**Kick-off: open-bed fiber laser cutting machine for 3000 x 1500 sheet**

Job shops that still buy in their blanks want to cut them in house. They need a simple open-bed fiber laser cutting machine with a single table. We plan 300 a year. It is a middle-priced product, and cost weighs heavily in every choice.

**What it must do**
- Cut anywhere on a 3000 x 1500 mm sheet weighing up to 700 kg, with at least 100 mm of height travel.
- Traverse at 70 m/min or more, and accelerate at 0.7 g or more, along both sides of the sheet.
- Carry the sheet no higher than 1 m, so that it can be slid on by hand or lowered by crane.
- Let scrap be taken out from one long side without lifting gear.
- Draw air down at 0.4 m/s or more where it is cutting.
- Work two shifts a day among sparks, slag and metal dust.

**Limits**
- Floor space 5.7 x 3.3 m with the operator's console, but without the aisles. Height 2.3 m in any position. Mass 4 t.
- Emergency stop to EN 60204-1, from the operator's place and from the service end. The customer provides the guarded laser area.

**What it must fit**
- The cutting head: 5 kg, on a back plate 120 mm wide with four M6 screws on 102 x 87 mm and two 5 mm pins at opposite corners of 96 x 72 mm. The fiber enters from above.
- A separate control cabinet on 380 V three-phase, which can feed 2,950 W of axis motors in all.
- A separate fan of 3,400 m³/h with a 250 mm hose. Laser source and chiller also stand apart.

We have the sheet-metal, welding, machining and painting shops usual for a machine builder, and suppliers for castings, extrusions, mouldings, gears, motion parts and electronics.

The designer's answer:

Positions are in millimetres. Y runs along the bed, X across it and Z upright. Moving masses are estimates.

**1. Move the head, not the sheet**

A table that carries the sheet under a fixed bridge needs about 3 m of sheet plus 3 m of travel. That is 6 m before any end structure, against 5.7 m allowed. It would also have to accelerate 700 kg. I let a gantry pass over a fixed table instead. It moves about 265 kg: gantry 195, carriage 56, slide and head 14.

The strokes are 3050 x 1530 x 120. The nozzle reaches from 5 below the slat tips to 115 above. The head rides ahead of the gantry, so the parked gantry needs about a metre of bed behind the table. That metre becomes the bay for gas valves, oil pump and terminals.

**2. A bed whose rails stay below the sheet**

The slat tips stand at 870 and the side covers at 835, so a sheet can come in over the front or a long side. Four ball units on the front deck are level with the slats.

The bed is welded from S235 tube and stands on ten levelling feet; its long tubes, 300 x 100 below and 200 x 200 above, have 10 mm walls. A cast bed with walls of 20 to 25 would roughly double the tube bed's 2 t or so, and take the machine past 4 t. Short pads welded to the top tubes carry rails and racks. Only these pads are milled, in one set-up after stress relief, each with a 4 mm shoulder to locate rail or rack.

**3. Slats sized for wear**

Forty-one slats of 4 mm plate stand 80 apart on four carriers. A 700 kg sheet puts about 181 N on each of 38 slats. Over 500 mm spans that is 3 N m, on a section of 28 x 4 at the carrier slots: 6 MPa. If only a tenth of the slats touch, it is still about 60 MPa. A middle carrier takes 2.5 kN over 3 m; between cross ties 1,135 apart, on 85 x 5 below its slots, that is about 18 MPa. The 15 mm ties see less. Slats and carriers lift out without screws, apart from two earth leads.

**4. Air only where it cuts**

The fan gives 0.94 m³/s. Over the whole table (three zones of 1.135 x 1.68 m) that is only 0.17 m/s. Bulkheads therefore part the table into three zones, each with two powered gates into a central duct. One open zone gets 0.94 / 1.91 = 0.5 m/s, less leaks.

Lift-off ridges of 4 mm plate protect the duct and shed slag into hoppers. Below stand three drawers, 940 wide, which roll out between legs 975 apart. A scrap conveyor would need about a metre more at the end for its discharge, and would overrun the floor space.

**5. Racks for the long axes**

A 50 mm ball screw with 3.4 m between bearings whirls at about 600 rpm. With a 40 mm lead it would have to turn at 1,750. Y and X therefore use module 2 helical racks and a 30-tooth pinion that travels 200 mm a turn, through a 5:1 reducer. At 2,000 motor rpm this gives 80 m/min.

| Axis | Needed at 0.8 g | Rated | Peak |
|---|---|---|---|
| Y, two 850 W motors | 265 x 7.85 = 2,080 N | 1,600 N | 4,200 N |
| X, one 850 W motor | 70 x 7.85 = 550 N | 800 N | 2,100 N |
| Z, one 400 W motor | 14 x 9.81 = 137 N to hold | 720 N | 2,150 N |

Rotor inertia comes on top. Y exceeds its rating only while it accelerates or brakes. Motor heating allows that for at most (1,600 / 2,080)² = 59% of the time, less with rotor inertia; the duty of real cutting programs is still to be worked out. The motors add up to 2,950 W.

Driving Y from one side would put 2,080 N x 0.96 m = 2.0 kN m on the guides, or 4.2 kN sideways on each pair of blocks, 480 apart, and rack the gantry. So each side has its own motor. All three drives share one plate design: slots and a jack screw set the mesh. A door in each gantry hood gives access to it from the aisle.

**6. A light beam on stiff ends**

The beam is a 6061 extrusion with rail and rack seats in its section: about 10,600 mm² x 2.3 m x 2.7 = 66 kg. A 180 x 180 x 8 steel tube weighs 99 kg before any rail bars are added. At 300 a year the beam uses 690 m of section, enough to justify a die.

Size 25 rails guide Y and X, with four blocks on each axis. A Y rail needs 3050 stroke + 150 overrun + 480 block spacing + 84 block length = 3764, and is 3940 long. A 12 mm web in each welded end seat runs between the blocks and resists nodding.

**7. A short, braked Z axis**

The slide runs on two size 15 rails. Its 16 x 10 ball screw gives 30 m/min at 3,000 rpm. The screw can be driven back by the load, so the motor has a brake: 1.3 N m against 137 N x 10 mm / 2π = 0.22 N m.

**8. Room to stop before the buffers**

Limit switches trip 5 past the stroke, which leaves 70 on Y and 45 on X. From 80 m/min this takes 12.7 m/s² x 265 kg = 3.4 kN on Y and 19.8 x 70 = 1.4 kN on X. Rotor inertia uses much of the remaining peak force. Estimated stops are 66 and 42, so the margin is thin: at full speed the 4 and 3 left over pass in 3 and 2 ms, which switch and drive delays can use up. A stop short of the buffers isn't shown. Before release the delays must be measured, and the overruns lengthened to suit. Polyurethane buffers follow. Z has only 4 past its stroke; to stop there from 500 mm/s takes 31 m/s², so the control must slow it near the ends.

**9. Leads, hoses and dust**

Three chains feed gantry, carriage and slide. In the first two, motor power runs on one side, signals on the other and most hoses between. The carriage chain bends at 150. At 200 its moving end would rise to 1571, above the carriage cover's lid at 1547. The price is that the laser's fiber must allow a 150 bend.

Bellows cover the Y rails and the beam. A timed pump oils twelve guide blocks, three felt gears and the ball nut.

**10. Making it**

- Bed: sawn tube and laser-cut plate, welded, stress-relieved, milled, painted.
- Covers: DC01, mostly 2 mm, laser-cut and folded. At 300 a year press tools would not pay.
- End seats: 6061 plate, cut to shape and welded, and only then faced and drilled.
- Carriage plates and slide: milled 6061, anodised.
- Bought: rails, racks, reducers, servos, ball screw, chains, bellows, gates, castors, screen.

**11. Putting it together**

1. Level the bed; fit Y rails, racks, cams, guide blocks and stops.
2. Fit duct, gates, hoppers, ridges, heat shields, service bay and the gantry's chain.
3. Set the end seats on their blocks, add the Y drives, then drop the beam over its two dowels.
4. Build up saddle, Z plate, X drive, screw, slide and head.
5. Fit hoods, the other two chains, leads and bellows.
6. Drop in carriers and slats; fit covers and console; roll in the drawers.
7. Set squareness and calibrate the height sensor.

**12. Check against the brief**

| Target | Verdict |
|---|---|
| 3000 x 1500 sheet | Met: 3050 x 1530 |
| Height travel 100 | Met: 120 |
| 700 kg sheet | Met by calculation; dropped sheets to be tested |
| 70 m/min, 0.7 g | Met by drive sizing: 80 m/min, 0.8 g; to be tested |
| Sheet height 1 m | Met: 870 mm |
| Scrap without lifting gear | Drawers roll out into about 2.4 m of clear aisle, handle included; the pull on a full one is to be tested |
| Air 0.4 m/s | 0.5 before leaks; to be tested |
| Two shifts in dust | To be tested |
| Floor 5.7 x 3.3 m | Met: 5.11 x 2.95 m, with console, exhaust spigot and drawer handle |
| Height 2.3 m | Met: 2.07 m at the top of the Z chain |
| Mass 4 t | Estimated at 3.62 t, under a tenth below the limit; the first machine is to be weighed |
| Emergency stop | Buttons on console, rear cover and both long sides, stop category 1; to be tested |
| Head fixing | Met: four M6 on 102 x 87, two 5 mm pins on 96 x 72, fiber from above |
| 380 V, 2,950 W | Met, with no power to spare |
| Hose and fan | Met: 249 mm spigot |
| Cost | Not costed; parts and hours must be priced before release |

Weak spots still open:
- Past a limit switch at full speed, Y and X may run onto their buffers, until the delays are measured and the overruns lengthened to suit.
- Many delivery fibers ask for a 200 bend, so the laser must be ordered to suit. It is still open whether a 150 bend can be had; if not, the carriage chain and its cover must grow.
- The carriage may sway about 0.13 mm at 0.8 g, an estimate to be tested. Fine contours will need gentler acceleration, set from that test, or stiffer gussets and Z plate.

**13. A stop within reach of the sheet and the drawers**

Whoever loads a sheet or pulls a drawer stands beside 265 kg that can pass at 80 m/min. From the middle drawer, the nearer of the stops on console and rear cover is 2.7 m away. Each upper side panel therefore carries three more, 700 above the floor, one at the middle of each zone. Nobody beside the table is then more than 0.6 m from one. On the far side the gantry's chain runs 42 behind the panel's face, so these buttons have short bodies, 28 deep.

design.py (build123d, millimetres) builds the pieces and their assembly, and ends with product, the parts list, where each made piece names the folder of its shop programs. Its other words: bodies: what moves as one, the first standing still; joins: how the copies of a body hold; joints: a tree, each at 0 in the pose drawn; stops: copies that meet at the end of a range; couples: gears, screws, belts and cables; cables: drawn only; order: each copy with the way it comes from, and how far; show: about six seconds of the product at work; comes_out: pulls right out; slings: cloth or cord fast to two bodies; carries: the load of its use; yearly: how many are made in a year; spec: the ratings, loads, sizes and flows of such a product; drives: what moves each axis; tools: tool points with their payload; unit: two parts of one bought reducer or screw. Part 1 of 5:

FILE: design.py
"""Open-bed fiber laser cutting machine for sheets of 3000 x 1500.

The gantry (axis Y) runs along x, the carriage (axis X) along y, the slide (axis Z) upright. The far side is +y.
Pieces that take their sizes from the layout are drawn in it and handed over about a datum of their own (DATUM).
"""
import math
from functools import cache

from build123d import *


# Covers
FRONT, REAR, SIDE = 2300, -2300, 1200
HEM, WAIST, BROW, TOP = 250, 540, 617, 835
SEAM, SEAM_GAP, RECESS, CORNER_R, BROW_LEAN = 2150, 2, 15, 45, 7
SHEET, THICK_SHEET, PLATE, LONG_BEND_R = 2, 3, 15, 5
BAND_Y, BAND_REAR, BAND_Z = SIDE - RECESS, -2000, (500, 655)
CHEVRON_TOP, CHEVRON_TIP, CHEVRON_HEM = -2115, -2010, -2185
TOP_LIP, HEM_LIP, REAR_RETURN, REAR_LIP = 36, 50, 350, 70
SKIRT_NOTCH_Y, SKIRT_NOTCH_Z = 830, 335
BROW_NOTCH = [(860, BROW), (895, 680), (1135, 680), (1145, 782)]
STUD_FLANGE, STUD_L, GROMMET_PITCH, GROMMET_D, GROMMET_LIP, LUG, LUG_L, FILLER_D = 0.8, 12, 15, 20, 1.5, 12, 20, 120
DECK_T, BALL_X, BALL_YS = 4, 2195, (-645, -215, 215, 645)
LIGHT, LIGHT_DIP_Y, LIGHT_DIP_Z = 12, 1100, 368
LIGHT_Z = WAIST + 1 + LIGHT / 2
REMOTE_AT, REMOTE_SIZE = (2215, -905, TOP), (70, 280, 30)
SIDE_STOP_Z, SIDE_STOP_BACK = 700, 28  # short, to clear the gantry's chain
COVER_POST_XS = [-1980 + 440 * k for k in range(10)]
COVER_POST_Y, FRONT_RIB_YS = (1165, BAND_Y - SHEET), (*BALL_YS, -820, 820)
POST_CRANK = 8

# Bed
ZONE, LEG, LEG_WALL, LEG_R, LEG_Y, LEG_Z = 1135, 160, 16, 18, 1060, 80
PAD_D, PAD_H, PAD_RIM, PAD_CROWN, PAD_RECESS, PAD_SEAT = 130, 25, 15, 80, 44, 19
FOOT_BOLT, FOOT_BOLT_L, FOOT_HEAD, BOSS_D, BOSS_H = 24, 100, 15, 65, 30
FRAME_X, INNER, TUBE, LOW_TUBE_W, FLAT_TUBE, TUBE_WALL, TUBE_R = (REAR + SHEET, 2200), 840, 200, 300, 100, 10, 20
TIE_XS = [2070 - ZONE * k for k in range(4)]
STATIONS = TIE_XS + [FRAME_X[0] + TUBE / 2]
ZONE_XS = [x - ZONE / 2 for x in TIE_XS[:3]]
UPPER_CROSS_XS = [FRAME_X[1] - FLAT_TUBE / 2, -1410, FRAME_X[0] + FLAT_TUBE / 2]
FRAME_LOW = LEG_Z + LEG
LEDGE = FRAME_LOW + FLAT_TUBE
FRAME_TOP, RAIL_Z, RACK_Z, SHOULDER = 740, 756, 770, 4
RAIL_PAD_Y, RAIL_PAD_L, RAIL_PAD_COUNT, RACK_PAD_Y, RACK_PAD_L, RACK_PAD_COUNT, PAD_GAP = (869, 904), 360, 11, (928, 958), 500, 8, 4  # in lengths that the mill takes

# Table and extraction
SLAT_XS, SLAT_T, SLAT_HALF, SLAT_H, TABLE_Z = [2000 - 80 * k for k in range(41)], 4, 810, 55, 870
TOOTH_PITCH, TOOTH_DEPTH, TOOTH_LAND, SLOT_PLAY = 30, 22, 2, 0.4
COMB_YS, COMB_X, COMB_Z, COMB_T, COMB_SEAT, TIE_Z = (-750, -250, 250, 750), (-1355, 2095), (735, 845), 5, 745, (600, 790)
SHIELD_L, SHIELD_Z, SHIELD_T, SHIELD_GAP = 1100, (600, 850), 12, 10
HOPPER_MOUTH, HOPPER_RIM, HOPPER_TAB, HOPPER_REACH, HOPPER_END_H = (290, 255), (558, 537), (470, 592), 670, 125
DUCT_HALF, DUCT_H, DUCT_LIP, DUCT_FRONT, DUCT_Z, OUTLET, OUTLET_DEPTH, SPIGOT_D, SPIGOT_L = 125, 190, 35, 2090, 437, 300, 100, 249, 60
DUCT_ROOF = LEDGE + SHEET + DUCT_H
GATE, GATE_LAP, GATE_SHIFT = (200, 125), 4, 60  # 3400 m3/h is 19 m/s in a pair of gates and 0.5 m/s down through their zone
BLADE = GATE[0] + 2 * GATE_LAP
RIDGE_L, RIDGE_T, RIDGE_PITCH, EAVES, GABLE_X = 1110, 4, 40, (185, 545), 400
CONDUIT_D, CONDUIT_Y, CONDUIT_Z, CONDUIT_X, CONDUIT_OUTLET = 20, 150, 528, (-1480, DUCT_FRONT), 14
ACTUATOR_XS = [x + GATE_SHIFT - 2.5 * BLADE for x in ZONE_XS]
DRAWER_HALF, DRAWER_Z, CASTOR_AT, CASTOR_D, CASTOR_H = (470, 960), (82, 232), (300, 870), 50, 70
DRAWER_LIP, DRAWER_BAR_L, CASTOR_BAR, DRAWER_RIB, DRAWER_STOP = 20, 920, (60, DRAWER_Z[0] - CASTOR_H), (6, 40), (700, 20, 30)
HANDLE_HALF, HANDLE_T, HANDLE_W, HANDLE_BAR, HOOK_X = 200, 5, 30, 16, 185
HANDLE_LINE = [(-995, 88), (-1340, HANDLE_W / 2), (-1470, 35)]  # hook, knee on the floor, grip
SERVICE_X, SERVICE_Y, OFF_BULKHEAD = (-2260, -1345), (300, 800), 40
PUMP_Y, PUMP_SHELF, PUMP_SHELF_Z = -420, (160, 300, 90), 600

# Guides: size 25 and size 15 profile rails (width, height, counterbore, its depth, hole) and their blocks (width, length, height, gap below, hole pitch, thread)
RAIL_25, BLOCK_25 = (23, 22, 11, 9, 7), (48, 84, 40, 5.5, 35, 6)
RAIL_15, BLOCK_15 = (15, 15, 7.5, 5.3, 4.5), (34, 61, 28, 4.3, 26, 4)
RAIL_PITCH, RAIL_END, GUIDE_PLAY, DOWEL_PRESS, DOWEL_SLIP, DOWEL_SLOT = 60, 20, 0.04, 0.02, 0.02, 4
OILER, OILER_PITCH, OIL_PORT, OIL_WAY, ELBOW_D = (104, 16, 14), 12, 7, 8, 9

# Rack drive, the same on all three: 850 W servo, 5:1 planetary reducer, module 2 helical pinion
MODULE, PINION_TEETH, FELT_TEETH, PINION_TRAVEL, REDUCTION, BACKLASH = 2, 30, 18, 200, 5, 0.1
PINION_R = PINION_TRAVEL / math.tau
FELT_X, OIL_LINE_X = PINION_R * (1 + FELT_TEETH / PINION_TEETH), 74
HELIX = math.acos(MODULE * PINION_TEETH / 2 / PINION_R)
RACK, RACK_BACK, RACK_HOLE, RACK_HOLE_PITCH, RACK_L, RACK_PIN = 24, 22, 14, 125, 1000, (6, 36)
DRIVE_PLATE, DRIVE_SLOTS, DRIVE_WINDOW, JACK = (200, 140, 12), (88, 50), ((-76, 76), (-50, 56)), (50, 16, 15)
REDUCER_D, REDUCER_H, REDUCER_PILOT, REDUCER_CIRCLE, SHAFT_D, SHAFT_L, KEY = 115, 125, 80, 100, 25, 55, (8, 7, 40)
SERVO_850 = (130, 110, 145, 9, 22, 55, 137)  # flange, pilot, bolt circle, hole, shaft, its length, body length
SERVO_400 = (60, 50, 70, 5.5, 14, 30, 135)
STOP, STOP_HOLES, STOP_SEAT, BUFFER_D, BUFFER_L, BUFFER_Z = (60, 50, 40), (18, 15), 21, 40, 50, 26
CAM, CAM_HOLE, CAM_SEAT, SWITCH_L, SWITCH_GAP, TRIP = (120, 12, 20), 45, 15, 70, 1, 5  # a cam trips its switch TRIP past the stroke

# Axis Y and gantry
Y_STROKE, Y_OVERRUN = (-2850, 200), 75  # on to the buffers; the drives brake from full speed in 66
Y_RANGE = (Y_STROKE[0] - Y_OVERRUN, Y_STROKE[1] + Y_OVERRUN)
Y_RAIL_Y, Y_RAIL_X, Y_RAIL_L, Y_BLOCK_XS = 890, -1960, 3940, (1100, 1580)
Y_PITCH_Y, Y_RACK_X, Y_DRIVE_X, Y_STOP_Y, Y_DOG_XS = 962, (-1760, 1740), 1260, 992, (1090, 1530)
Y_CAM_Y, Y_SWITCH_XS, Y_OIL_XS, Y_OILER_AT = RACK_PAD_Y[0] + CAM[1] / 2 - 1, (1135, 1455), (1180, 1340), (1035, 925)
ALU_PLATE, SEAT_X, SEAT_Y, UPRIGHT_XS, UPRIGHT_T, UPRIGHT_Y = 18, (1000, 1620), (860, 1158), (1395, 1585), 20, (960, 925)
SEAT_Z = RAIL_Z + BLOCK_25[2]
SEAT_TOP = SEAT_Z + ALU_PLATE
MESH_Z = RACK_Z + RACK / 2 - SEAT_TOP
SEAT_WINDOW = ((1015, 1115), (1050, 1148))
WEB_X, WEB_Y, WEB_T, WEB_TAIL, WEB_WELD = (Y_BLOCK_XS[0] + 30, Y_BLOCK_XS[1] - 30), 909, 12, 20, 6
BEAM_X, BEAM_HALF, BEAM_Z, BEAM_W, BEAM_FOOT, BEAM_FOOT_T, BEAM_SEAT = 1490, 1150, (955, 1130), 180, 252, 12, 6
BEAM_WALL, BEAM_ROOF, BEAM_RIB, UNDER_RAIL, RACK_FENCE = 8, 12, 5, 22, 6
BEAM_STOCK, BEAM_SOLE_Y, BEAM_HOLD_Y = 3, 910, 860  # left for milling; where the faced ends of the foot begin; the holes that hold it meanwhile
HOOD_SEAM, HOOD_TOP, HOOD_KNEE, HOOD_STEP = 1375, 1200, 1176, (1160, 1135)
HOOD_Y = SEAT_Y[1] + SHEET
HOOD_FRONT, SWITCH_LEAD = BEAM_X - BEAM_FOOT / 2 - 1, (Y_CAM_Y, 880)
WEB_LANE = WEB_Y + 16  # where leads run between the web and the reducer
CAP_FRONT, CAP_LIP, CAP_R, TRAY_H = 1665, 30, 10, 80
HOOD_WINDOW = ((1015, 1148), (949, 1069))
Y_BELLOWS_X, Y_BELLOWS_Y, Y_BELLOWS_Z, Y_FOLDS = (-2225, 2140), (852, 1158), (812, 832), 110
X_BELLOWS_X, X_BELLOWS_Z, X_BELLOWS_BACK, X_BELLOWS_BEVEL, X_FOLD_DEPTH, X_FOLDS = (1377, 1658), (947, 1196), 990, 25, 17, 66
FABRIC, END_FRAME = 0.8, 2
STIFFENER_T, STIFFENER_FOLDS = 1, 5

# Axis X and carriage
CARRIAGE_Y, X_STROKE, X_OVERRUN = -280, 1530, 50  # on to the buffers; the drive brakes from full speed in 42
X_RANGE = (-X_STROKE / 2 - X_OVERRUN - CARRIAGE_Y, X_STROKE / 2 + X_OVERRUN - CARRIAGE_Y)
X_RAIL_L, X_TOP_RAIL_X, X_FRONT_RAIL_Z, X_SEAT_HALF, X_BLOCK_Y, X_STOP_X, X_DOG_Y = 2020, 1560, 1020, 17, 100, 1462, 118
X_CAM_X, X_SWITCH_Y, X_OILER_Z = 1512, 122, 1236
BEAM_BACK, BEAM_FACE = BEAM_X - BEAM_W / 2, BEAM_X + BEAM_W / 2 + BEAM_SEAT
SADDLE_Z = BEAM_Z[1] + BEAM_SEAT + BLOCK_25[2]
SADDLE_TOP = SADDLE_Z + ALU_PLATE
X_RACK_Z = SADDLE_TOP + MESH_Z - RACK / 2
BOX_HALF, BOX_X, BOX_Z, BOX_TAIL_Z = 150, (935, 1750), (946, 1547), 1225
NOSE_TOP_X, NOSE_CHIN, NOSE_FOOT_X, NOSE_TAPER = 1855, (1880, 1095), 1790, 22
WINDOW_HALF, WINDOW_Z, WINDOW_LAP, TAPE = (55, 75), (1150, 1535), 8, 1
CARRIAGE_HALF = BOX_HALF - SHEET
SADDLE_BACK, GUSSET_T = 1379, 12

# Axis Z and slide
Z_STROKE, Z_OVERRUN, NOZZLE_DIP, LEAD = (-85, 35), 4, 5, 10  # between the switches; on to the buffers; below the slat tips
Z_RANGE = (Z_STROKE[0] - Z_OVERRUN, Z_STROKE[1] + Z_OVERRUN)
BODY_X = BEAM_FACE + BLOCK_25[2]
BODY_FACE = BODY_X + ALU_PLATE
BODY_Z, BODY_SHOULDER, RIB_Y, RIB_H, RIB_SHOULDER = (960, 1485), 1395, (35, 66), 17, 3
Z_RAIL_Y, Z_RAIL_Z, Z_RAIL_L, Z_BLOCK_ZS = 55, 965, 400, (1089, 1275)
SCREW_X, SCREW_D, NUT_Z, NUT_L, RING_H, COUPLING_Z = BODY_FACE + 25, 16, 1283, 57, 15, (1446, 1483)
FOOT_SUPPORT_Z, HEAD_SUPPORT_Z = NUT_Z + Z_RANGE[0] - RING_H, NUT_Z + NUT_L + Z_RANGE[1] + RING_H
SLIDE_X = BODY_FACE + RIB_H + BLOCK_15[2]
SLIDE_FACE = SLIDE_X + PLATE
SLIDE_HALF, SLIDE_Z, MOTOR_PLATE_T = 105, (1050, 1345), 12
Z_OILER_AT, TOP_PORT = (85, 1157), 25
OPTIC_X, NOZZLE_Z, HEAD_Z, HEAD_BOLTS, HEAD_PINS = SLIDE_FACE + 50, TABLE_Z - NOZZLE_DIP - Z_STROKE[0], 1169, (51, 43.5), [(-48, 36), (48, -36)]
DIAMOND_D, DIAMOND_LAND = 4.93, 1.2
HEAD_PORTS = (120, 290, 315, 340)  # gas, water in and out, focus drive
TOP_CAP_X, TOP_CAP_HALF, TOP_CAP_Z, TOP_CAP_R, MAST_Z = (1562, 1778), 70, (1505, 1738), 10, (1295, 1768)
TOP_CAP_SEAM = SLIDE_FACE - 25

# Cable chains: pitch, height, width, bend radius, links
Y_CHAIN = (62.5, 46, 110, 200, 40)
X_CHAIN = (82, 60, 110, 150, 19)
Z_CHAIN = (62.5, 52, 80, 200, 15)
Y_CHAIN_Y, Y_CHAIN_END, Y_CHAIN_RUN, TROUGH_X, TROUGH_HALF, TROUGH_H = 1103, 1190, 360, (-2150, 1800), 61, 40
X_CHAIN_X, X_CHAIN_END, X_CHAIN_RUN = 1075, CARRIAGE_Y - BOX_HALF - 45, 455
Z_CHAIN_END, Z_CHAIN_RUN, CHAIN_FLOOR = 1755, 65, 4

# Console
POST_AT, POST_W, POST_Z, SOCKET_W, SOCKET_H, ARM_T = (2285, 1280), 80, (235, 835), 90, 130, 20
SOCKET_WALL, POST_WALL, COLLAR_SPIGOT = (4, 12), (5, 15), (69.5, 10)  # wall and corner radius; diameter and length
COLLAR_D, COLLAR_H, COLLAR_FLANGE, COLLAR_FLANGE_T, COLLAR_BORE = 90, 100, 130, 20, 40
CONSOLE_TURN, CONSOLE_HALF, STAND_X, STAND_BACK_H, TRAY_L, TRAY_Z = -25, 165, (-70, 65), 200, 265, 25
COLLAR_CIRCLE, CONSOLE_BASE_T, BUSH_D, BUSH_BORE = 110, 12, 25, 20
SCREEN_FOOT, SCREEN_TILT, SCREEN_L, SCREEN_DEPTH = (45, 105), 15, 520, 40
BOARD, BOARD_HOLES, BOARD_LIFT = (100, 70, 1.6), (45, 30), 8
BOARD_PORTS = [(-18, 22), (-30, -22), (-10, -22), (10, -22), (30, -22), (14, 22), (30, 22)]  # trunk, four switches, two outlets
CASE, CASE_WALL, CASE_LID, GLAND_Z = (180, 140, 80), 2.5, 3, 58
GLAND_XS = {port: 22 * k for k, port in enumerate((1, 0, 2, 5, 6), -2)}

UP, DOWN, FORE, AFT, FAR, NEAR = (0, 0, 1), (0, 0, -1), (1, 0, 0), (-1, 0, 0), (0, 1, 0), (0, -1, 0)
BOTH = (1, -1)
CUT = Mode.SUBTRACT
ON_BASE = (Align.CENTER, Align.CENTER, Align.MIN)
PITCH = {3: 0.5, 4: 0.7, 5: 0.8, 6: 1, 8: 1.25, 10: 1.5, 12: 1.75, 24: 3}
CLEARANCE = {3: 3.4, 4: 4.5, 5: 5.5, 6: 6.6, 8: 9, 10: 11, 12: 13.5}
WASHER_8 = (16, 8.4, 1.6)
BUTTON_HOLE = 22.5  # IEC 60947-5-1, size 22
CLINCH_HOLE, CLINCH_BODY, CLINCH_H, CLINCH_SHANK = {4: 5.4, 5: 6.35}, {4: 7.9, 5: 8.7}, 2, 1.4
STANDARD = {"Cap screw": "ISO4762", "Button screw": "ISO7380", "Countersunk screw": "ISO10642"}
HEADS = {  # head diameter, head height, socket
    "Cap screw": {3: (5.5, 3, 2.5), 4: (7, 4, 3), 5: (8.5, 5, 4), 6: (10, 6, 5), 8: (13, 8, 6), 10: (16, 10, 8), 12: (18, 12, 10)},
    "Button screw": {4: (7.6, 2.2, 2.5), 5: (9.5, 2.75, 3), 6: (10.5, 3.3, 4)},
    "Countersunk screw": {5: (11.2, 3.1, 3)},
}


def slope(degrees):
    return math.tan(math.radians(degrees))


def frame(at, z=UP, x=None):
    return Location(Plane(at, x_dir=x, z_dir=z))


def spot(place, *point):
    return tuple((place * Pos(*point)).position)


def aim(place, way):
    return tuple(round(v, 6) + 0.0 for v in Vector(spot(place, *way)) - place.position)


def corners(u, v):
    return [(-u, -v), (u, -v), (u, v), (-u, v)]


def oblong(us, vs):
    return [(us[0], vs[0]), (us[1], vs[0]), (us[1], vs[1]), (us[0], vs[1])]


def about(middle, half):
    return middle - half, middle + half


def bolt_circle(d):
    return corners(d / math.sqrt(8), d / math.sqrt(8))


def rail_holes(length):
    return range(RAIL_END, length, RAIL_PITCH)


def rack_holes(length):
    return [RACK_HOLE_PITCH * (k + 0.5) for k in range(length // RACK_HOLE_PITCH)]


def under_ridge(y):
    return y, EAVES[1] + (EAVES[0] - abs(y)) * slope(RIDGE_PITCH)


def facing(x, y, z, side):
    """A place on the far side, or turned about for the near side."""
    return Location((x, side * y, z), (0, 0, 0 if side > 0 else 180))


def chain_tail(chain, run):
    """A chain starts at its moving pin, runs along x, and bends toward -z; this is the x of its fixed pin."""
    pitch, _, _, radius, links = chain
    return 2 * run + math.pi * radius - pitch * links


def chain_ends(place, chain, run, inside):
    """The mounting faces of the fixed and the moving end bracket; the moving one may lie inside the loop."""
    lift = chain[1] / 2 + CHAIN_FLOOR
    moving = frame((0, 0, -lift), UP, AFT) if inside else frame((0, 0, lift), DOWN, AFT)
    return [place * frame((chain_tail(chain, run), 0, -2 * chain[3] - lift), UP, AFT), place * moving]


# Places
LEGS = [Pos(x, s * LEG_Y, 0) for s in BOTH for x in STATIONS]
ZONES = [facing(x, 0, 0, s) for s in BOTH for x in ZONE_XS]
DAMPERS = [frame((x + GATE_SHIFT, s * DUCT_HALF, DUCT_Z), (0, s, 0), AFT) for s in BOTH for x in ZONE_XS]
OUTLET_AT = frame((REAR, 0, DUCT_Z), AFT, FAR)
CASTORS = [Pos(x + u, v, CASTOR_H) for x in ZONE_XS for u, v in corners(*CASTOR_AT)]
RAIL_PADS = [facing(Y_RAIL_X + RAIL_END - RAIL_PITCH / 2 + RAIL_PAD_L * (k + 0.5), Y_RAIL_Y, RAIL_Z, s) for s in BOTH for k in range(RAIL_PAD_COUNT)]
Y_RAILS = [Pos(Y_RAIL_X, s * Y_RAIL_Y, RAIL_Z) for s in BOTH]
Y_BLOCKS = [Pos(x, s * Y_RAIL_Y, RAIL_Z) for s in BOTH for x in Y_BLOCK_XS]
X_RAILS = [frame((X_TOP_RAIL_X, -X_RAIL_L / 2, BEAM_Z[1] + BEAM_SEAT), UP, FAR), frame((BEAM_FACE, -X_RAIL_L / 2, X_FRONT_RAIL_Z), FORE, FAR)]
X_BLOCKS = [rail * Pos(X_RAIL_L / 2 + CARRIAGE_Y + s * X_BLOCK_Y, 0, 0) for rail in X_RAILS for s in BOTH]
Z_RAILS = [frame((BODY_FACE + RIB_H, CARRIAGE_Y + s * Z_RAIL_Y, Z_RAIL_Z), FORE, UP) for s in BOTH]
Z_BLOCKS = [rail * Pos(z - Z_RAIL_Z, 0, 0) for z in Z_BLOCK_ZS for rail in Z_RAILS]
X_PITCH_X = BEAM_BACK + RACK_FENCE + RACK_BACK
RACK_RUNS = [facing(x, Y_PITCH_Y, RACK_Z, s) for x, s in zip(Y_RACK_X, BOTH)] + [Location((X_PITCH_X, RACK_L, X_RACK_Z), (0, 0, -90))]
RACKS = [run * Pos(RACK_L * k, 0, 0) for run, count in zip(RACK_RUNS, (3, 3, 2)) for k in range(count)]
SHORT_RACKS = [run * Pos(3 * RACK_L, 0, 0) for run in RACK_RUNS[:2]]
RACK_PADS = [run * Pos(RACK_PAD_L * k, 0, 0) for run in RACK_RUNS[:2] for k in range(RACK_PAD_COUNT)]
CAM_PADS = [RACK_PADS.pop(k) for k in (RACK_PAD_COUNT - 1, 0)]
IN_RACK = Pos(RACK_HOLE_PITCH, -RACK_HOLE, RACK)
RACK_PINS = [rack * IN_RACK for rack in SHORT_RACKS + RACKS]
DRIVES = [facing(Y_DRIVE_X, Y_PITCH_Y + PINION_R, SEAT_TOP, s) for s in BOTH] + [Location((X_PITCH_X + PINION_R, CARRIAGE_Y, SADDLE_TOP), (0, 0, -90))]
REDUCERS = [drive * Pos(0, 0, DRIVE_PLATE[2]) for drive in DRIVES]
SERVOS = [reducer * Pos(0, 0, REDUCER_H) * Rot(0, 0, turn) for reducer, turn in zip(REDUCERS, (180, 0, -90))]
JACKS = [drive * Pos(0, DRIVE_PLATE[1] / 2 + 14, 0) for drive in DRIVES]
STOP_REACH, ON_STOP = STOP[0] + BUFFER_L, frame((STOP[0] / 2, 0, BUFFER_Z), FORE)
Y_DOGS = [frame((x, s * Y_STOP_Y, SEAT_Z), DOWN, FORE) for s in BOTH for x in Y_DOG_XS]
Y_STOPS = [frame((x + run + way * STOP_REACH, s * Y_STOP_Y, FRAME_TOP), UP, (-way, 0, 0)) for s in BOTH for x, run, way in zip(Y_DOG_XS, Y_RANGE, (-1, 1))]
X_DOGS = [frame((X_STOP_X, CARRIAGE_Y + s * X_DOG_Y, SADDLE_Z), DOWN, FAR) for s in (-1, 1)]
X_STOPS = [frame((X_STOP_X, s * (X_STROKE / 2 + X_OVERRUN + X_DOG_Y + STOP_REACH), BEAM_Z[1]), UP, (0, -s, 0)) for s in (-1, 1)]
Y_CAMS = [Pos(x + run + way * (TRIP + CAM[0] / 2), Y_CAM_Y, RACK_Z + SHOULDER) for x, run, way in zip(Y_SWITCH_XS, Y_STROKE, (-1, 1))]
X_CAMS = [frame((X_CAM_X, s * (X_SWITCH_Y + X_STROKE / 2 + TRIP + CAM[0] / 2), BEAM_Z[1]), UP, FAR) for s in (-1, 1)]
SWITCH_NUTS = ([Pos(x, Y_CAM_Y, SEAT_TOP) for x in Y_SWITCH_XS]
               + [Pos(X_CAM_X, CARRIAGE_Y + s * X_SWITCH_Y, SADDLE_TOP) for s in (-1, 1)]
               + [frame((BODY_X, CARRIAGE_Y + 90, SLIDE_Z[1] + run), AFT, FAR) for run in Z_STROKE])
SWITCH_REACH = [SEAT_TOP - RACK_Z - SHOULDER - CAM[2]] * 2 + [SADDLE_TOP - BEAM_Z[1] - CAM[2]] * 2 + [SLIDE_X - BODY_X] * 2
SWITCHES = [nut * Pos(0, 0, SWITCH_GAP - reach) for nut, reach in zip(SWITCH_NUTS, SWITCH_REACH)]
SCREW_AXIS = Pos(SCREW_X, CARRIAGE_Y, 0)
NUT_HOUSING = SCREW_AXIS * Pos(0, 0, NUT_Z + NUT_L - 30)
Z_SERVO = SCREW_AXIS * Location((0, 0, BODY_Z[1] + MOTOR_PLATE_T), (0, 0, 180))
HEAD = Pos(OPTIC_X, CARRIAGE_Y, NOZZLE_Z)
PREAMPLIFIER = HEAD * frame((10, 40, 200), FAR, UP)
Y_CHAIN_AT = Pos(Y_CHAIN_END, Y_CHAIN_Y, SEAT_Z - CHAIN_FLOOR - Y_CHAIN[1] / 2)
X_CHAIN_AT = frame((X_CHAIN_X, X_CHAIN_END, HOOD_STEP[1] + SHEET + CHAIN_FLOOR + X_CHAIN[1] / 2 + 2 * X_CHAIN[3]), UP, NEAR)
Z_CHAIN_AT = frame((SLIDE_FACE + THICK_SHEET + CHAIN_FLOOR + Z_CHAIN[1] / 2, CARRIAGE_Y, Z_CHAIN_END), FORE, UP)
Y_CHAIN_ENDS = chain_ends(Y_CHAIN_AT, Y_CHAIN, Y_CHAIN_RUN, False)
X_CHAIN_ENDS = chain_ends(X_CHAIN_AT, X_CHAIN, X_CHAIN_RUN, True)
Z_CHAIN_ENDS = chain_ends(Z_CHAIN_AT, Z_CHAIN, Z_CHAIN_RUN, True)
SHELF_Z, CHAIN_POST_X = X_CHAIN_ENDS[1].position.Z, Z_CHAIN_ENDS[0].position.X
BELLOWS_MID = sum(Y_BELLOWS_Y) / 2
BELLOWS_PLATES = [frame((x, s * BELLOWS_MID, FRAME_TOP), UP, way) for s in BOTH for x, way in zip(Y_BELLOWS_X, (AFT, FORE))]
BROW_FACE = Location((FRONT, 0, BROW), (0, -BROW_LEAN, 0))
BROW_STUDS = [BROW_FACE * frame((-SHEET, y, z), AFT, FAR) for y, z in [(y, 188) for y in range(-1050, 1051, 525)] + [(s * 1020, 32) for s in BOTH]]
SKIRT_STUDS = [frame((FRONT - SHEET, y, z), AFT, FAR) for y, z in [(y, 312) for y in range(-1000, 1001, 500)] + [(s * 1020, 500) for s in BOTH]]
BALL_UNITS = [Pos(BALL_X, y, TOP) for y in BALL_YS]
CONNECTORS = [frame((REAR, y, 480), AFT, UP) for y in (1075, 1135)]
ENTRIES = [frame((REAR, Y_CHAIN_Y, 372), AFT, FAR), frame((REAR, 700, 372), AFT, FAR)]
REAR_BUTTON = frame((REAR, -1100, 700), AFT)
SIDE_STOPS = [frame((x, s * SIDE, SIDE_STOP_Z), (0, s, 0), FORE) for s in BOTH for x in ZONE_XS]
BED_EARTH = (-2275, 1065)
EARTHS = [Pos(*BED_EARTH, LEDGE), *(Location((1225, y, SEAT_TOP), (0, 0, 180)) for y in (1135, 1105)),
          *(Location((1600, CARRIAGE_Y + s * 55, SADDLE_TOP), (0, 0, 180)) for s in BOTH), frame((SLIDE_FACE, CARRIAGE_Y - 85, 1200), FORE, UP),
          *(frame((TIE_XS[3] + PLATE / 2, s * 640, 690), FORE, (0, s, 0)) for s in BOTH),
          *(frame((SLAT_XS[-1] - 60, s * (COMB_YS[3] - COMB_T / 2), 770), (0, -s, 0), DOWN) for s in BOTH),
          Pos(BED_EARTH[0], -BED_EARTH[1], LEDGE), frame((REAR + SHEET, -1110, 460), FORE, DOWN)]  # bed, seat, saddle, slide, rear tie, outer carriers, near tube, rear cover
BUSHES = [frame((*POST_AT, POST_Z[0] - ARM_T), DOWN), frame((FRAME_X[1] + THICK_SHEET, INNER + LOW_TUBE_W / 2, FRAME_LOW + FLAT_TUBE / 2), FORE), Pos(-1900, INNER + LOW_TUBE_W / 2, LEDGE)]
CABLE_CLIP = frame((2245, 1140, POST_Z[0] - ARM_T), DOWN, FORE)
GROMMETS = [frame((-2040, BAND_Y, LIGHT_Z), FAR), *(frame((HOOD_FRONT, s * SWITCH_LEAD[0], SWITCH_LEAD[1]), FORE) for s in BOTH)]
HOOD_ROOF = Location((HOOD_STEP[0], 0, HOOD_KNEE), (0, -math.degrees(math.atan2(HOOD_TOP - HOOD_KNEE, HOOD_SEAM - HOOD_STEP[0])), 0))
HOOD_LUGS = [Pos(0, s * y, 0) * lug for s in BOTH for y in (SEAT_Y[0] + LUG / 2, SEAT_Y[1] - LUG / 2)
             for lug in [frame((SEAT_X[0] + SHEET, 0, z), AFT, UP) for z in (880, 1090)] + [HOOD_ROOF * Pos(x, 0, -SHEET) for x in (40, 180)]]
HOOD_CATCHES = [frame((HOOD_SEAM - 2, s * SEAT_Y[1], 865), (0, s, 0), UP) for s in BOTH]  # they reach behind the end caps
BOX_LUGS = ([frame((x, CARRIAGE_Y + CARRIAGE_HALF, BOX_Z[1] - SHEET - LUG / 2), FAR, FORE) for x in (1000, 1350, 1700)]
            + [frame((BOX_X[0] + SHEET + LUG / 2, CARRIAGE_Y + CARRIAGE_HALF, BOX_TAIL_Z + 35), FAR, UP)])
SERVICE_Z = LEDGE + THICK_SHEET
BAY_FRONT = UPPER_CROSS_XS[1] - FLAT_TUBE / 2
GAS_VALVES, BOARD_CASE = Pos(-1950, 700, SERVICE_Z), Pos(-1650, 560, SERVICE_Z)
OIL_PUMP = Location((BAY_FRONT - 85, PUMP_Y, PUMP_SHELF_Z + THICK_SHEET), (0, 0, 90))  # across the duct from the oxygen
FILLER = Pos(OIL_PUMP.position.X, PUMP_Y, TOP)
OILERS = [*(frame((Y_OILER_AT[0], s * Y_OILER_AT[1], SEAT_TOP), UP, NEAR) for s in BOTH), frame((BODY_X, CARRIAGE_Y, X_OILER_Z), AFT, FAR),
          frame((SLIDE_FACE, CARRIAGE_Y + Z_OILER_AT[0], Z_OILER_AT[1]), FORE, DOWN)]
X_OIL_WAYS = [(x, CARRIAGE_Y + s * k * OILER_PITCH) for x, k in ((X_TOP_RAIL_X, 3), (BODY_X - OIL_PORT, 2)) for s in BOTH]
ELBOWS = [guide * Pos(-TOP_PORT, 0, BLOCK_15[2] + PLATE) for guide in Z_BLOCKS]  # over the blocks' top ports
BOARDS = [BOARD_CASE * Pos(0, 0, CASE_WALL + BOARD_LIFT), frame((BODY_X - BOARD_LIFT, CARRIAGE_Y - 20, 1290), AFT, FAR)]
COLLAR = Pos(*POST_AT, POST_Z[1])
CONSOLE = COLLAR * Location((0, 0, COLLAR_H), (0, 0, CONSOLE_TURN))
SCREEN = CONSOLE * Location((SCREEN_FOOT[0], 0, SCREEN_FOOT[1]), (0, -SCREEN_TILT, 0))
BUTTON_YS, BUTTON_Z = (70, -60), 68
BEAM_DOWELS = [Pos(BEAM_X + s * (BEAM_FOOT / 2 - 13), s * 975, BEAM_Z[0] - ALU_PLATE) for s in BOTH]
BODY_DOWELS = [frame((BODY_X + 12, CARRIAGE_Y + s * 103, SADDLE_Z + ALU_PLATE / 2), AFT, FAR) for s in BOTH]
HEAD_DOWELS = [frame((SLIDE_X, CARRIAGE_Y + y, HEAD_Z + z), FORE, (0, y, z)) for y, z in HEAD_PINS]

DATUM = {
    "lower tube": Pos(0, INNER + LOW_TUBE_W / 2, FRAME_LOW + FLAT_TUBE / 2),
    "top tube": Pos(0, INNER + TUBE / 2, FRAME_TOP - TUBE / 2),
    "lower cross tube": Pos(STATIONS[3], 0, FRAME_LOW + FLAT_TUBE / 2),
    "upper cross tube": Pos(UPPER_CROSS_XS[1], 0, FRAME_TOP - TUBE / 2),
    "leg": Pos(STATIONS[0], LEG_Y, LEG_Z),
    "cover post": Pos(COVER_POST_XS[0], COVER_POST_Y[1], HEM + SHEET),
    "front rib": Pos(FRAME_X[1], FRONT_RIB_YS[0], HEM + SHEET),
    "shield": Pos(ZONE_XS[0], INNER - SHIELD_GAP, SHIELD_Z[0]),
    "hopper": Pos(ZONE_XS[0], INNER, HOPPER_MOUTH[1]),
    "duct": Pos(0, 0, LEDGE),
    "service plate": Pos(SERVICE_X[0], SERVICE_Y[0], LEDGE),
    "pump shelf": Pos(BAY_FRONT, PUMP_Y, PUMP_SHELF_Z),
    "ridge": Pos(0, 0, DUCT_ROOF),
    "handle": Pos(0, *HANDLE_LINE[0]),
    "trough": Pos(0, Y_CHAIN_Y, LEDGE),
    "upper panel": Pos(0, SIDE, BROW),
    "lower panel": Pos(0, SIDE, HEM),
    "band": Pos(0, BAND_Y - SHEET / 2, BAND_Z[0]),
    "rear cover": Pos(REAR, 0, HEM),
    "rear deck": Pos(UPPER_CROSS_XS[1], 0, FRAME_TOP),
    "skirt": Pos(FRONT, 0, HEM),
    "brow": Pos(FRONT, 0, BROW),
    "front deck": Pos(SEAM, 0, TOP),
    "light": Pos(0, 0, WAIST),
    "seat base": Pos(SEAT_X[0], SEAT_Y[0], SEAT_Z + ALU_PLATE / 2),
    "seat upright": Pos(UPRIGHT_XS[0], SEAT_Y[1], SEAT_TOP),
    "seat web": Pos(WEB_X[0], WEB_Y, SEAT_TOP),
    "seat top": Pos(BEAM_X, SEAT_Y[1], BEAM_Z[0] - ALU_PLATE / 2),
    "beam": Pos(BEAM_X, 0, BEAM_Z[0]),
    "hood side": Pos(SEAT_X[0], SEAT_Y[1] + SHEET / 2, SEAT_Z),
    "hood inner side": Pos(SEAT_X[0], SEAT_Y[0] - SHEET / 2, SEAT_Z),
    "hood front": Pos(HOOD_FRONT - SHEET / 2, sum(SEAT_Y) / 2, SEAT_TOP),
    "hood wrap": Pos(SEAT_X[0], sum(SEAT_Y) / 2, SEAT_TOP),
    "end cap": Pos(HOOD_SEAM, HOOD_Y, TOP),
    "tray": Pos(SEAT_X[0], 0, HOOD_STEP[1]),
    "saddle": Pos(BODY_X, CARRIAGE_Y, SADDLE_Z),
    "gusset": Pos(BODY_X, CARRIAGE_Y + CARRIAGE_HALF - GUSSET_T / 2, SADDLE_TOP),
    "body": Pos(BODY_X, CARRIAGE_Y, BODY_Z[0]),
    "motor plate": Pos(SCREW_X, CARRIAGE_Y, BODY_Z[1]),
    "slide": Pos(SLIDE_X, CARRIAGE_Y, SLIDE_Z[0]),
    "mast": Pos(SLIDE_FACE, CARRIAGE_Y, MAST_Z[1]),
    "box": Pos(BOX_X[1], CARRIAGE_Y, BOX_Z[1]),
    "shelf": Pos(X_CHAIN_X, CARRIAGE_Y - BOX_HALF, SHELF_Z),
    "chain post": Pos(CHAIN_POST_X, CARRIAGE_Y, BOX_Z[1]),
    "console flange": Pos(STATIONS[0] + LEG / 2, LEG_Y, LEG_Z),
    "console arm": Pos(*POST_AT, POST_Z[0]),
}
NOSE_LEAN = math.degrees(math.atan2(NOSE_CHIN[0] - NOSE_TOP_X, BOX_Z[1] - NOSE_CHIN[1]))
NOSE_FACE = Location((NOSE_TOP_X, CARRIAGE_Y, BOX_Z[1]), (0, -NOSE_LEAN, 0))


def datum(name, side=1, x=None):
    """A piece's datum, on either side of the machine, or at another x."""
    at = DATUM[name].position
    return Pos(at.X if x is None else x, side * at.Y, at.Z)


class Screws:
    """A pattern of like screws: each is given by the point where its head bears and the way it faces, in each of some places."""

    stock = {}

    def __init__(self, kind, d, length, heads, places=(Location(),), locked=False):
        self.d, self.length, self.name = d, length, f"{kind} M{d}x{length}" + ", thread lock" * (locked or kind != "Cap screw")
        self.heads = [(spot(place, *point), aim(place, way)) for place in places for point, way in heads]
        self.places = [frame(*head) for head in self.heads]
        laid = self.stock.setdefault(self.name, ((kind, d, length), []))[1]
        self.copies = [f"{self.name}-{len(laid) + k + 1}" for k in range(len(self.heads))]
        laid += self.places

    def share(self, k, of):
        size = len(self.copies) // of
        return self.copies[k * size:(k + 1) * size]

    def driven(self, k=0, of=1, clear_by=2):
        """The steps that put them in, or the k-th share of them."""
        ways = {}
        for copy, (_, way) in zip(self.copies, self.heads):
            if copy in self.share(k, of):
                ways.setdefault(way, []).append(copy)
        return [{"put": copies, "from": way, "travel": self.length + clear_by} for way, copies in ways.items()]


# Screw patterns; but for those of the end caps and along the hem
CAP, BUTTON, SUNK = STANDARD
BLOCK_25_HOLES, BLOCK_15_HOLES = corners(BLOCK_25[4] / 2, BLOCK_25[4] / 2), corners(BLOCK_15[4] / 2, BLOCK_15[4] / 2)
POST_MID, SEAT_MID = sum(COVER_POST_Y) / 2, SEAT_Z + ALU_PLATE / 2
STOP_HEADS, CAM_HEADS = [((*hole, STOP_SEAT), UP) for hole in corners(*STOP_HOLES)], [((s * CAM_HOLE, 0, CAM_SEAT), UP) for s in BOTH]
CHAIN_HOLES = [(0, s * 12) for s in BOTH]
CHAIN_HEADS = [((*hole, CHAIN_FLOOR), UP) for hole in CHAIN_HOLES]
DAMPER_HOLES, ENTRY_HOLES, BALL_HOLES, CASTOR_HOLES, CASE_HOLES = corners(90, 75), [(-52, 0), (52, 0)], [(0, -30), (0, 30)], corners(23, 17), corners(82, 62)
CONNECTOR_HOLES = corners(65, 16)  # bulkhead housing, size 24B: 130 x 32
VALVE_HOLES, PUMP_HOLES, OILER_HOLES, PREAMPLIFIER_HOLES = [(-100, 30), (100, -30)], [(-95, 0), (95, 0)], [(-46, 0), (46, 0)], [(-35, 0), (35, 0)]
BELLOWS_HOLES, BELLOWS_FOOT, JACK_HOLES = (-80, 80), (25, 115), [(-16, 0), (16, 0)]
HEAD_SUPPORT_HOLES, FOOT_SUPPORT_HOLES, SUPPORT_SHOULDER = [(y, 12.5 + z) for y, z in corners(23, 6.5)], [(-23, -10), (23, -10)], 7.5
HUB_SCREW_AT, COUPLING_SCREWS_AT = (19, 7, 100), [(3, 11, z) for z in (7, 30)]
TAB_XS, TAB_Z = (1430, 1560), 1210
BEAM_END_HOLES = [(BEAM_BACK + 9, BEAM_Z[1]), (X_TOP_RAIL_X, BEAM_Z[1]), (BEAM_FACE - 10, X_FRONT_RAIL_Z)]
VESA = [(y, SCREEN_L / 2 + 60 + z) for y, z in corners(50, 50)]  # VESA 100

Y_RAIL_SCREWS = Screws(CAP, 6, 20, [((x, 0, RAIL_25[1] - RAIL_25[3]), UP) for x in rail_holes(Y_RAIL_L)], Y_RAILS)
Y_RACK_SCREWS = Screws(CAP, 6, 30, [((x, -RACK_HOLE, RACK - 7), UP) for x in rack_holes(Y_RACK_X[1] - Y_RACK_X[0])], RACK_RUNS[:2])
Y_STOP_SCREWS = Screws(CAP, 8, 35, STOP_HEADS, Y_STOPS)
Y_CAM_SCREWS = Screws(CAP, 4, 25, CAM_HEADS, Y_CAMS)
SHIELD_SCREWS = Screws(CAP, 10, 35, [((s * 400, INNER - SHIELD_GAP - SHIELD_T, 690), NEAR) for s in BOTH], ZONES)
HOPPER_SCREWS = Screws(BUTTON, 6, 12, [((s * x, INNER - THICK_SHEET, z), NEAR) for s in BOTH for x, z in ((250, 290), (430, 575))], ZONES)
DUCT_SCREWS = Screws(BUTTON, 6, 12, [((x - OFF_BULKHEAD, s * (DUCT_HALF + 20), LEDGE + 2 * SHEET), UP) for x in STATIONS[1:] for s in BOTH])
DAMPER_SCREWS = Screws(BUTTON, 4, 8, [((*hole, 4), UP) for hole in DAMPER_HOLES], DAMPERS)
SERVICE_SCREWS = Screws(BUTTON, 6, 12, [((x - OFF_BULKHEAD, y, SERVICE_Z), UP) for x in STATIONS[3:] for y in (SERVICE_Y[0] + 25, SERVICE_Y[1] - 25)])
VALVE_SCREWS = Screws(BUTTON, 5, 10, [((*hole, 5), UP) for hole in VALVE_HOLES], [GAS_VALVES])
PUMP_SCREWS = Screws(CAP, 5, 10, [((*hole, 5), UP) for hole in PUMP_HOLES], [OIL_PUMP])
PUMP_SHELF_SCREWS = Screws(BUTTON, 6, 12, [((BAY_FRONT - THICK_SHEET, y, PUMP_SHELF_Z + 70), AFT) for y in about(PUMP_Y, 130)])
CASE_SCREWS = Screws(CAP, 4, 12, [((*hole, CASE[2] + CASE_LID), UP) for hole in CASE_HOLES], [BOARD_CASE])
BOARD_SCREWS = Screws(CAP, 3, 16, [((*hole, BOARD[2]), UP) for hole in corners(*BOARD_HOLES)], BOARDS)
TROUGH_SCREWS = Screws(BUTTON, 6, 12, [((x, Y_CHAIN_Y, LEDGE + SHEET), UP) for x in range(-2000, 1701, 925)])
Y_CHAIN_SCREWS = Screws(SUNK, 5, 12, CHAIN_HEADS, Y_CHAIN_ENDS)
BELLOWS_PLATE_SCREWS = Screws(BUTTON, 6, 12, [((x + way * BELLOWS_FOOT[0], s * y, FRAME_TOP + THICK_SHEET), UP) for s in BOTH for x, way in zip(Y_BELLOWS_X, (-1, 1)) for y in (BELLOWS_MID, BELLOWS_MID - BELLOWS_FOOT[1])])
BED_BELLOWS_SCREWS = Screws(BUTTON, 5, 10, [((x + way * END_FRAME, s * BELLOWS_MID + y, SEAT_MID), (way, 0, 0)) for s in BOTH for x, way in zip(Y_BELLOWS_X, BOTH) for y in BELLOWS_HOLES])
SEAT_BELLOWS_SCREWS = Screws(BUTTON, 5, 10, [((x - way * END_FRAME, s * BELLOWS_MID + y, SEAT_MID), (-way, 0, 0)) for s in BOTH for x, way in zip(SEAT_X, BOTH) for y in BELLOWS_HOLES])
BAND_SCREWS = Screws(BUTTON, 5, 10, [((x, s * BAND_Y, z), (0, s, 0)) for s in BOTH for x in COVER_POST_XS for z in (BAND_Z[0] + 15, BAND_Z[1] - 15)])
REAR_COVER_SCREWS = Screws(BUTTON, 5, 10, [((COVER_POST_XS[0], s * BAND_Y, z), (0, s, 0)) for s in BOTH for z in (HEM + 50, TOP - 50)])
UPPER_PANEL_SCREWS = Screws(BUTTON, 6, 12, [((x, s * POST_MID, TOP), UP) for s in BOTH for x in COVER_POST_XS])
LOWER_PANEL_SCREWS = Screws(BUTTON, 6, 12, [((x, s * POST_MID, HEM), DOWN) for s in BOTH for x in COVER_POST_XS])
SKIRT_SCREWS = Screws(BUTTON, 6, 12, [((FRONT - 32, y, HEM), DOWN) for y in FRONT_RIB_YS])
FRONT_DECK_SCREWS = Screws(BUTTON, 6, 12, [((BALL_X + 50, y, TOP), UP) for y in BALL_YS])
BALL_SCREWS = Screws(BUTTON, 4, 8, [((*hole, 3), UP) for hole in BALL_HOLES], BALL_UNITS)
REAR_DECK_SCREWS = Screws(BUTTON, 6, 12, [((x, y, FRAME_TOP + THICK_SHEET), UP) for x in UPPER_CROSS_XS[1:] for y in (-700, 0, 700)])
CONNECTOR_SCREWS = Screws(BUTTON, 4, 8, [((*hole, 4), UP) for hole in CONNECTOR_HOLES], CONNECTORS)
ENTRY_SCREWS = Screws(BUTTON, 4, 8, [((*hole, 4), UP) for hole in ENTRY_HOLES], ENTRIES)
FLANGE_SCREWS = Screws(CAP, 10, 30, [((STATIONS[0] + LEG / 2 + PLATE, LEG_Y + y, LEG_Z + 70 + z), FORE) for y, z in corners(55, 30)])
CLIP_SCREWS = Screws(BUTTON, 6, 12, [((0, 0, 1), UP)], [CABLE_CLIP])
COLLAR_SCREWS = Screws(CAP, 6, 30, [((*hole, -COLLAR_FLANGE_T), DOWN) for hole in bolt_circle(COLLAR_CIRCLE)], [CONSOLE])
CONSOLE_BACK_SCREWS = Screws(BUTTON, 4, 8, [((STAND_X[0] + 15, s * (CONSOLE_HALF - 5), z), (0, s, 0)) for s in BOTH for z in (40, 160)], [CONSOLE])
SCREEN_SCREWS = Screws(BUTTON, 4, 8, [((0, *hole), AFT) for hole in VESA], [SCREEN])
CASTOR_SCREWS = Screws(BUTTON, 6, 12, [((*hole, -THICK_SHEET), DOWN) for hole in CASTOR_HOLES], CASTORS)

Y_BLOCK_SCREWS = Screws(CAP, 6, 25, [((*hole, BLOCK_25[2] + ALU_PLATE), UP) for hole in BLOCK_25_HOLES], Y_BLOCKS)
Y_DOG_SCREWS = Screws(CAP, 8, 35, STOP_HEADS, Y_DOGS)
BEAM_SCREWS = Screws(CAP, 10, 30, [((x, s * y, BEAM_Z[0] + BEAM_FOOT_T), UP) for s in BOTH for x in about(BEAM_X, BEAM_FOOT / 2 - 13) for y in (1025, 1080, 1135)])
X_RAIL_SCREWS = Screws(CAP, 6, 25, [((x, 0, RAIL_25[1] - RAIL_25[3]), UP) for x in rail_holes(X_RAIL_L)], X_RAILS)
X_RACK_SCREWS = Screws(CAP, 6, 30, [((x, -RACK_HOLE, RACK - 7), UP) for x in rack_holes(2 * RACK_L)], RACK_RUNS[2:])
X_STOP_SCREWS = Screws(CAP, 8, 35, STOP_HEADS, X_STOPS)
X_CAM_SCREWS = Screws(CAP, 4, 25, CAM_HEADS, X_CAMS)
REDUCER_SCREWS = Screws(CAP, 10, 25, [((*hole, 0), DOWN) for hole in bolt_circle(REDUCER_CIRCLE)], DRIVES)
PINION_SCREWS = Screws(CAP, 10, 25, [((0, 0, -SHAFT_L - 5), DOWN)], REDUCERS, locked=True)
HUB_SCREWS = Screws(CAP, 6, 20, [(HUB_SCREW_AT, FAR)], REDUCERS)
SERVO_SCREWS = Screws(CAP, 8, 25, [((*hole, 12), UP) for hole in bolt_circle(SERVO_850[2])], SERVOS)
DRIVE_SCREWS = Screws(CAP, 8, 25, [((*hole, DRIVE_PLATE[2] + WASHER_8[2]), UP) for hole in corners(*DRIVE_SLOTS)], DRIVES)
JACK_BLOCK_SCREWS = Screws(CAP, 6, 25, [((*hole, JACK[2]), UP) for hole in JACK_HOLES], JACKS)
JACK_SCREWS = Screws(CAP, 6, 25, [((0, DRIVE_PLATE[1] / 2 + 25, JACK[2] / 2), FAR)], DRIVES, locked=True)
OILER_SCREWS = Screws(CAP, 5, 25, [((*hole, OILER[2]), UP) for hole in OILER_HOLES], OILERS)
HOOD_SCREWS = Screws(BUTTON, 5, 10, [((x, s * y, SEAT_MID), (0, s * way, 0)) for s in BOTH for y, way in ((HOOD_Y, 1), (SEAT_Y[0] - SHEET, -1)) for x in (1150, 1340)])
HOOD_COVER_SCREWS = Screws(BUTTON, 4, 8, [((0, 0, SHEET), UP)], HOOD_LUGS)
END_CAP_SCREWS = Screws(BUTTON, 6, 12, [((x, s * HOOD_Y, z), (0, s, 0)) for s in BOTH for x in UPRIGHT_XS for z in (870, BEAM_Z[0] - ALU_PLATE / 2)])
TRAY_SCREWS = Screws(BUTTON, 4, 8, [((x, s * y, HOOD_STEP[1] + SHEET), UP) for s in BOTH for x in about(X_CHAIN_X, 35) for y in about(sum(SEAT_Y) / 2, 110)])
X_CHAIN_SCREWS = Screws(SUNK, 5, 12, CHAIN_HEADS, X_CHAIN_ENDS)
BEAM_END_SCREWS = Screws(BUTTON, 5, 10, [((x, s * (BEAM_HALF + END_FRAME), z), (0, s, 0)) for s in BOTH for x, z in BEAM_END_HOLES])

X_BLOCK_SCREWS = Screws(CAP, 6, 25, [((*hole, BLOCK_25[2] + ALU_PLATE), UP) for hole in BLOCK_25_HOLES], X_BLOCKS)
X_DOG_SCREWS = Screws(CAP, 8, 35, STOP_HEADS, X_DOGS)
GUSSET_Y = CARRIAGE_HALF - GUSSET_T / 2
GUSSET_FOOT_SCREWS = Screws(CAP, 5, 30, [((x, y, SADDLE_Z), DOWN) for y in about(CARRIAGE_Y, GUSSET_Y) for x in (1512, 1600)])
GUSSET_BACK_SCREWS = Screws(CAP, 5, 30, [((BODY_FACE, y, z), FORE) for y in about(CARRIAGE_Y, GUSSET_Y) for z in (1240, 1340)])
BODY_SCREWS = Screws(CAP, 8, 35, [((BODY_FACE, CARRIAGE_Y + s * y, SADDLE_Z + ALU_PLATE / 2), FORE) for s in BOTH for y in (85, 121)])
Z_RAIL_SCREWS = Screws(CAP, 4, 20, [((x, 0, RAIL_15[1] - RAIL_15[3]), UP) for x in rail_holes(Z_RAIL_L)], Z_RAILS)

SUPPORT_SCREWS = Screws(CAP, 6, 45, [((SUPPORT_SHOULDER, y, at + z), FORE) for at, holes in ((HEAD_SUPPORT_Z, HEAD_SUPPORT_HOLES), (FOOT_SUPPORT_Z, FOOT_SUPPORT_HOLES)) for y, z in holes], [SCREW_AXIS])
MOTOR_PLATE_SCREWS = Screws(CAP, 6, 25, [((BODY_X + x, y, BODY_Z[1] + MOTOR_PLATE_T), UP) for x in (10, 25) for y in about(CARRIAGE_Y, Z_RAIL_Y)])
Z_SERVO_SCREWS = Screws(CAP, 5, 16, [((*hole, 6), UP) for hole in bolt_circle(SERVO_400[2])], [Z_SERVO])
COUPLING_SCREWS = Screws(CAP, 3, 10, [(point, FORE) for point in COUPLING_SCREWS_AT], [SCREW_AXIS * Pos(0, 0, COUPLING_Z[0])])
BOX_SCREWS = Screws(BUTTON, 4, 8, [((BODY_X + ALU_PLATE / 2, CARRIAGE_Y + s * BOX_HALF, z), (0, s, 0)) for s in BOTH for z in (1060, 1150)])
BOX_COVER_SCREWS = Screws(BUTTON, 4, 8, [((0, 0, SHEET), UP)], BOX_LUGS)
TAB_SCREWS = Screws(CAP, 5, 16, [((x, CARRIAGE_Y + s * (BOX_HALF + END_FRAME), TAB_Z), (0, s, 0)) for s in BOTH for x in TAB_XS])
NOSE_SCREWS = Screws(BUTTON, 4, 8, [((BOX_X[1] - 10, CARRIAGE_Y + s * BOX_HALF, z), (0, s, 0)) for s in BOTH for z in (1130, 1400)])
SHELF_SCREWS = Screws(BUTTON, 4, 8, [((x, CARRIAGE_Y - BOX_HALF - THICK_SHEET, SHELF_Z - 22), NEAR) for x in about(X_CHAIN_X, 45)])
CHAIN_POST_SCREWS = Screws(BUTTON, 4, 8, [((CHAIN_POST_X - 28, y, BOX_Z[1] + THICK_SHEET), UP) for y in about(CARRIAGE_Y, 30)])
POST_CHAIN_SCREWS = Screws(SUNK, 5, 12, CHAIN_HEADS, Z_CHAIN_ENDS[:1])

Z_BLOCK_SCREWS = Screws(CAP, 4, 12, [((*hole, BLOCK_15[2] + 7.5), UP) for hole in BLOCK_15_HOLES], Z_BLOCKS)
BALL_NUT_SCREWS = Screws(CAP, 5, 20, [((*hole, NUT_Z + NUT_L), UP) for hole in bolt_circle(38)], [SCREW_AXIS])
HOUSING_HOLES = corners(20, 12)
HOUSING_SCREWS = Screws(CAP, 5, 16, [((28, *hole), FORE) for hole in HOUSING_HOLES], [NUT_HOUSING])
HEAD_SCREWS = Screws(CAP, 6, 20, [((SLIDE_FACE + 10, CARRIAGE_Y + y, HEAD_Z + z), FORE) for y, z in corners(*HEAD_BOLTS)])
PREAMPLIFIER_SCREWS = Screws(BUTTON, 4, 8, [((*hole, 2), UP) for hole in PREAMPLIFIER_HOLES], [PREAMPLIFIER])
MAST_SCREWS = Screws(BUTTON, 6, 12, [((SLIDE_FACE + THICK_SHEET, CARRIAGE_Y + y, MAST_Z[0] + 25 + z), FORE) for y, z in corners(45, 13)])
TOP_CAP_SCREWS = Screws(BUTTON, 4, 8, [((SLIDE_FACE - SHEET, y, Z_CHAIN_END), AFT) for y in about(CARRIAGE_Y, 52)])
MAST_CHAIN_SCREWS = Screws(SUNK, 5, 16, CHAIN_HEADS, Z_CHAIN_ENDS[1:])

# Screws that go into clinch nuts: how far the sheet's back lies under the head, the sheet, and its copies
CLINCHED = {DAMPER_SCREWS: (4 + SHEET, "Duct", 1), CONNECTOR_SCREWS: (4 + SHEET, "Rear cover", 1), ENTRY_SCREWS: (4 + SHEET, "Rear cover", 1),
            CONSOLE_BACK_SCREWS: (THICK_SHEET + SHEET, "Console back", 1), TRAY_SCREWS: (2 * SHEET, "Hood wrap", 2), NOSE_SCREWS: (2 * SHEET, "Z nose", 1),
            SHELF_SCREWS: (THICK_SHEET + SHEET, "Z box", 1), CHAIN_POST_SCREWS: (THICK_SHEET + SHEET, "Z box", 1), TOP_CAP_SCREWS: (SHEET + THICK_SHEET, "Mast", 1),
            VALVE_SCREWS: (5 + THICK_SHEET, "Service plate", 1), PUMP_SCREWS: (5 + THICK_SHEET, "Pump shelf", 1), BED_BELLOWS_SCREWS: (END_FRAME + THICK_SHEET, "Bellows plate", 4)}
CLINCH_SEATS = {d: {copy: place * Pos(0, 0, -under) for pattern, (under, _, _) in CLINCHED.items() if pattern.d == d for copy, place in zip(pattern.copies, pattern.places)} for d in CLINCH_HOLE}


# Features; each adds to the part that is being built, or cuts it
def block(xs, ys, zs, mode=Mode.ADD):
    with Locations(tuple(sum(span) / 2 for span in (xs, ys, zs))):
        Box(*(abs(b - a) for a, b in (xs, ys, zs)), mode=mode)


def rods(d, starts, way, length, mode=Mode.ADD):
    with Locations(*(frame(at, way) for at in starts)):
        Cylinder(d / 2, length, align=ON_BASE, mode=mode)


def bores(d, points, zs):
    rods(d, [(*point, zs[0]) for point in points], UP, zs[1] - zs[0], CUT)


def across(axis, at):
    return {"X": Plane.YZ.offset(at), "Y": Plane.XZ.offset(-at), "Z": Plane.XY.offset(at)}[axis]


def prisms(axis, outlines, span, mode=Mode.ADD, radius=0):
    """Outlines in the other two coordinates, extruded along the axis."""
    with BuildSketch(across(axis, min(span))) as sketch:
        add([Face(Wire.make_polygon(outline)) for outline in outlines])
        if radius:
            fillet(sketch.vertices(), radius)
    extrude(sketch.sketch, max(span) - min(span), dir={"X": FORE, "Y": FAR, "Z": UP}[axis], mode=mode)


def prism(axis, outline, span, mode=Mode.ADD, radius=0):
    prisms(axis, [outline], span, mode, radius)


def turned(outline, mode=Mode.ADD):
    """An outline of (radius, z), revolved about z."""
    with BuildSketch(Plane.XZ) as sketch:
        Polygon(*outline, align=None)
    revolve(sketch.sketch, Axis.Z, mode=mode)


def hexagon(flats):
    return [(flats / math.sqrt(3) * math.cos(k * math.pi / 3), flats / math.sqrt(3) * math.sin(k * math.pi / 3)) for k in range(6)]


def tube(axis, us, vs, span, wall=TUBE_WALL, radius=TUBE_R):
    prism(axis, oblong(us, vs), span, radius=radius)
    prism(axis, oblong((us[0] + wall, us[1] - wall), (vs[0] + wall, vs[1] - wall)), span, CUT, radius - wall)


def clear(*patterns, d=None, counterbore=0):
    """Clearance holes for these screws; a counterbore runs from the head's seat outward."""
    for screws in patterns:
        with Locations(*(place * Pos(0, 0, -screws.length) for place in screws.places)):
            Cylinder((d or CLEARANCE[screws.d]) / 2, screws.length, align=ON_BASE, mode=CUT)
        if counterbore:
            with Locations(*screws.places):
                Cylinder(counterbore / 2, screws.length, align=ON_BASE, mode=CUT)


def tap(*patterns, past=12):
    """Threads for these screws, right through the wall."""
    for screws in patterns:
        with Locations(*(place * Pos(0, 0, -screws.length - past) for place in screws.places)):
            Cylinder(screws.d / 2, screws.length + past, align=ON_BASE, mode=CUT)


def clinch(*patterns):
    """Holes for the clinch nuts of these screws."""
    for screws in patterns:
        clear(screws, d=CLINCH_HOLE[screws.d])


@cache
def blind_hole(d, depth, core, core_depth):
    with BuildPart() as hole:
        turned([(0, 0), (d / 2, 0), (d / 2, -depth), (core / 2, -depth), (core / 2, -core_depth), (0, -core_depth - core / 2 / slope(59))])
    return hole.part


def tap_blind(*patterns):
    """Threads two pitches past the screws' tips, drilled two pitches deeper."""
    for screws in patterns:
        pitch = PITCH[screws.d]
        hole = blind_hole(screws.d, screws.length + 2 * pitch, round(screws.d - pitch + 0.01, 1), screws.length + 4 * pitch)
        add([place * hole for place in screws.places], mode=CUT)


def tap_earth(*places):
    """M6; the coat is masked off under the toothed washer."""
    with Locations(*places):
        Cylinder(3, 2 * ALU_PLATE, mode=CUT)
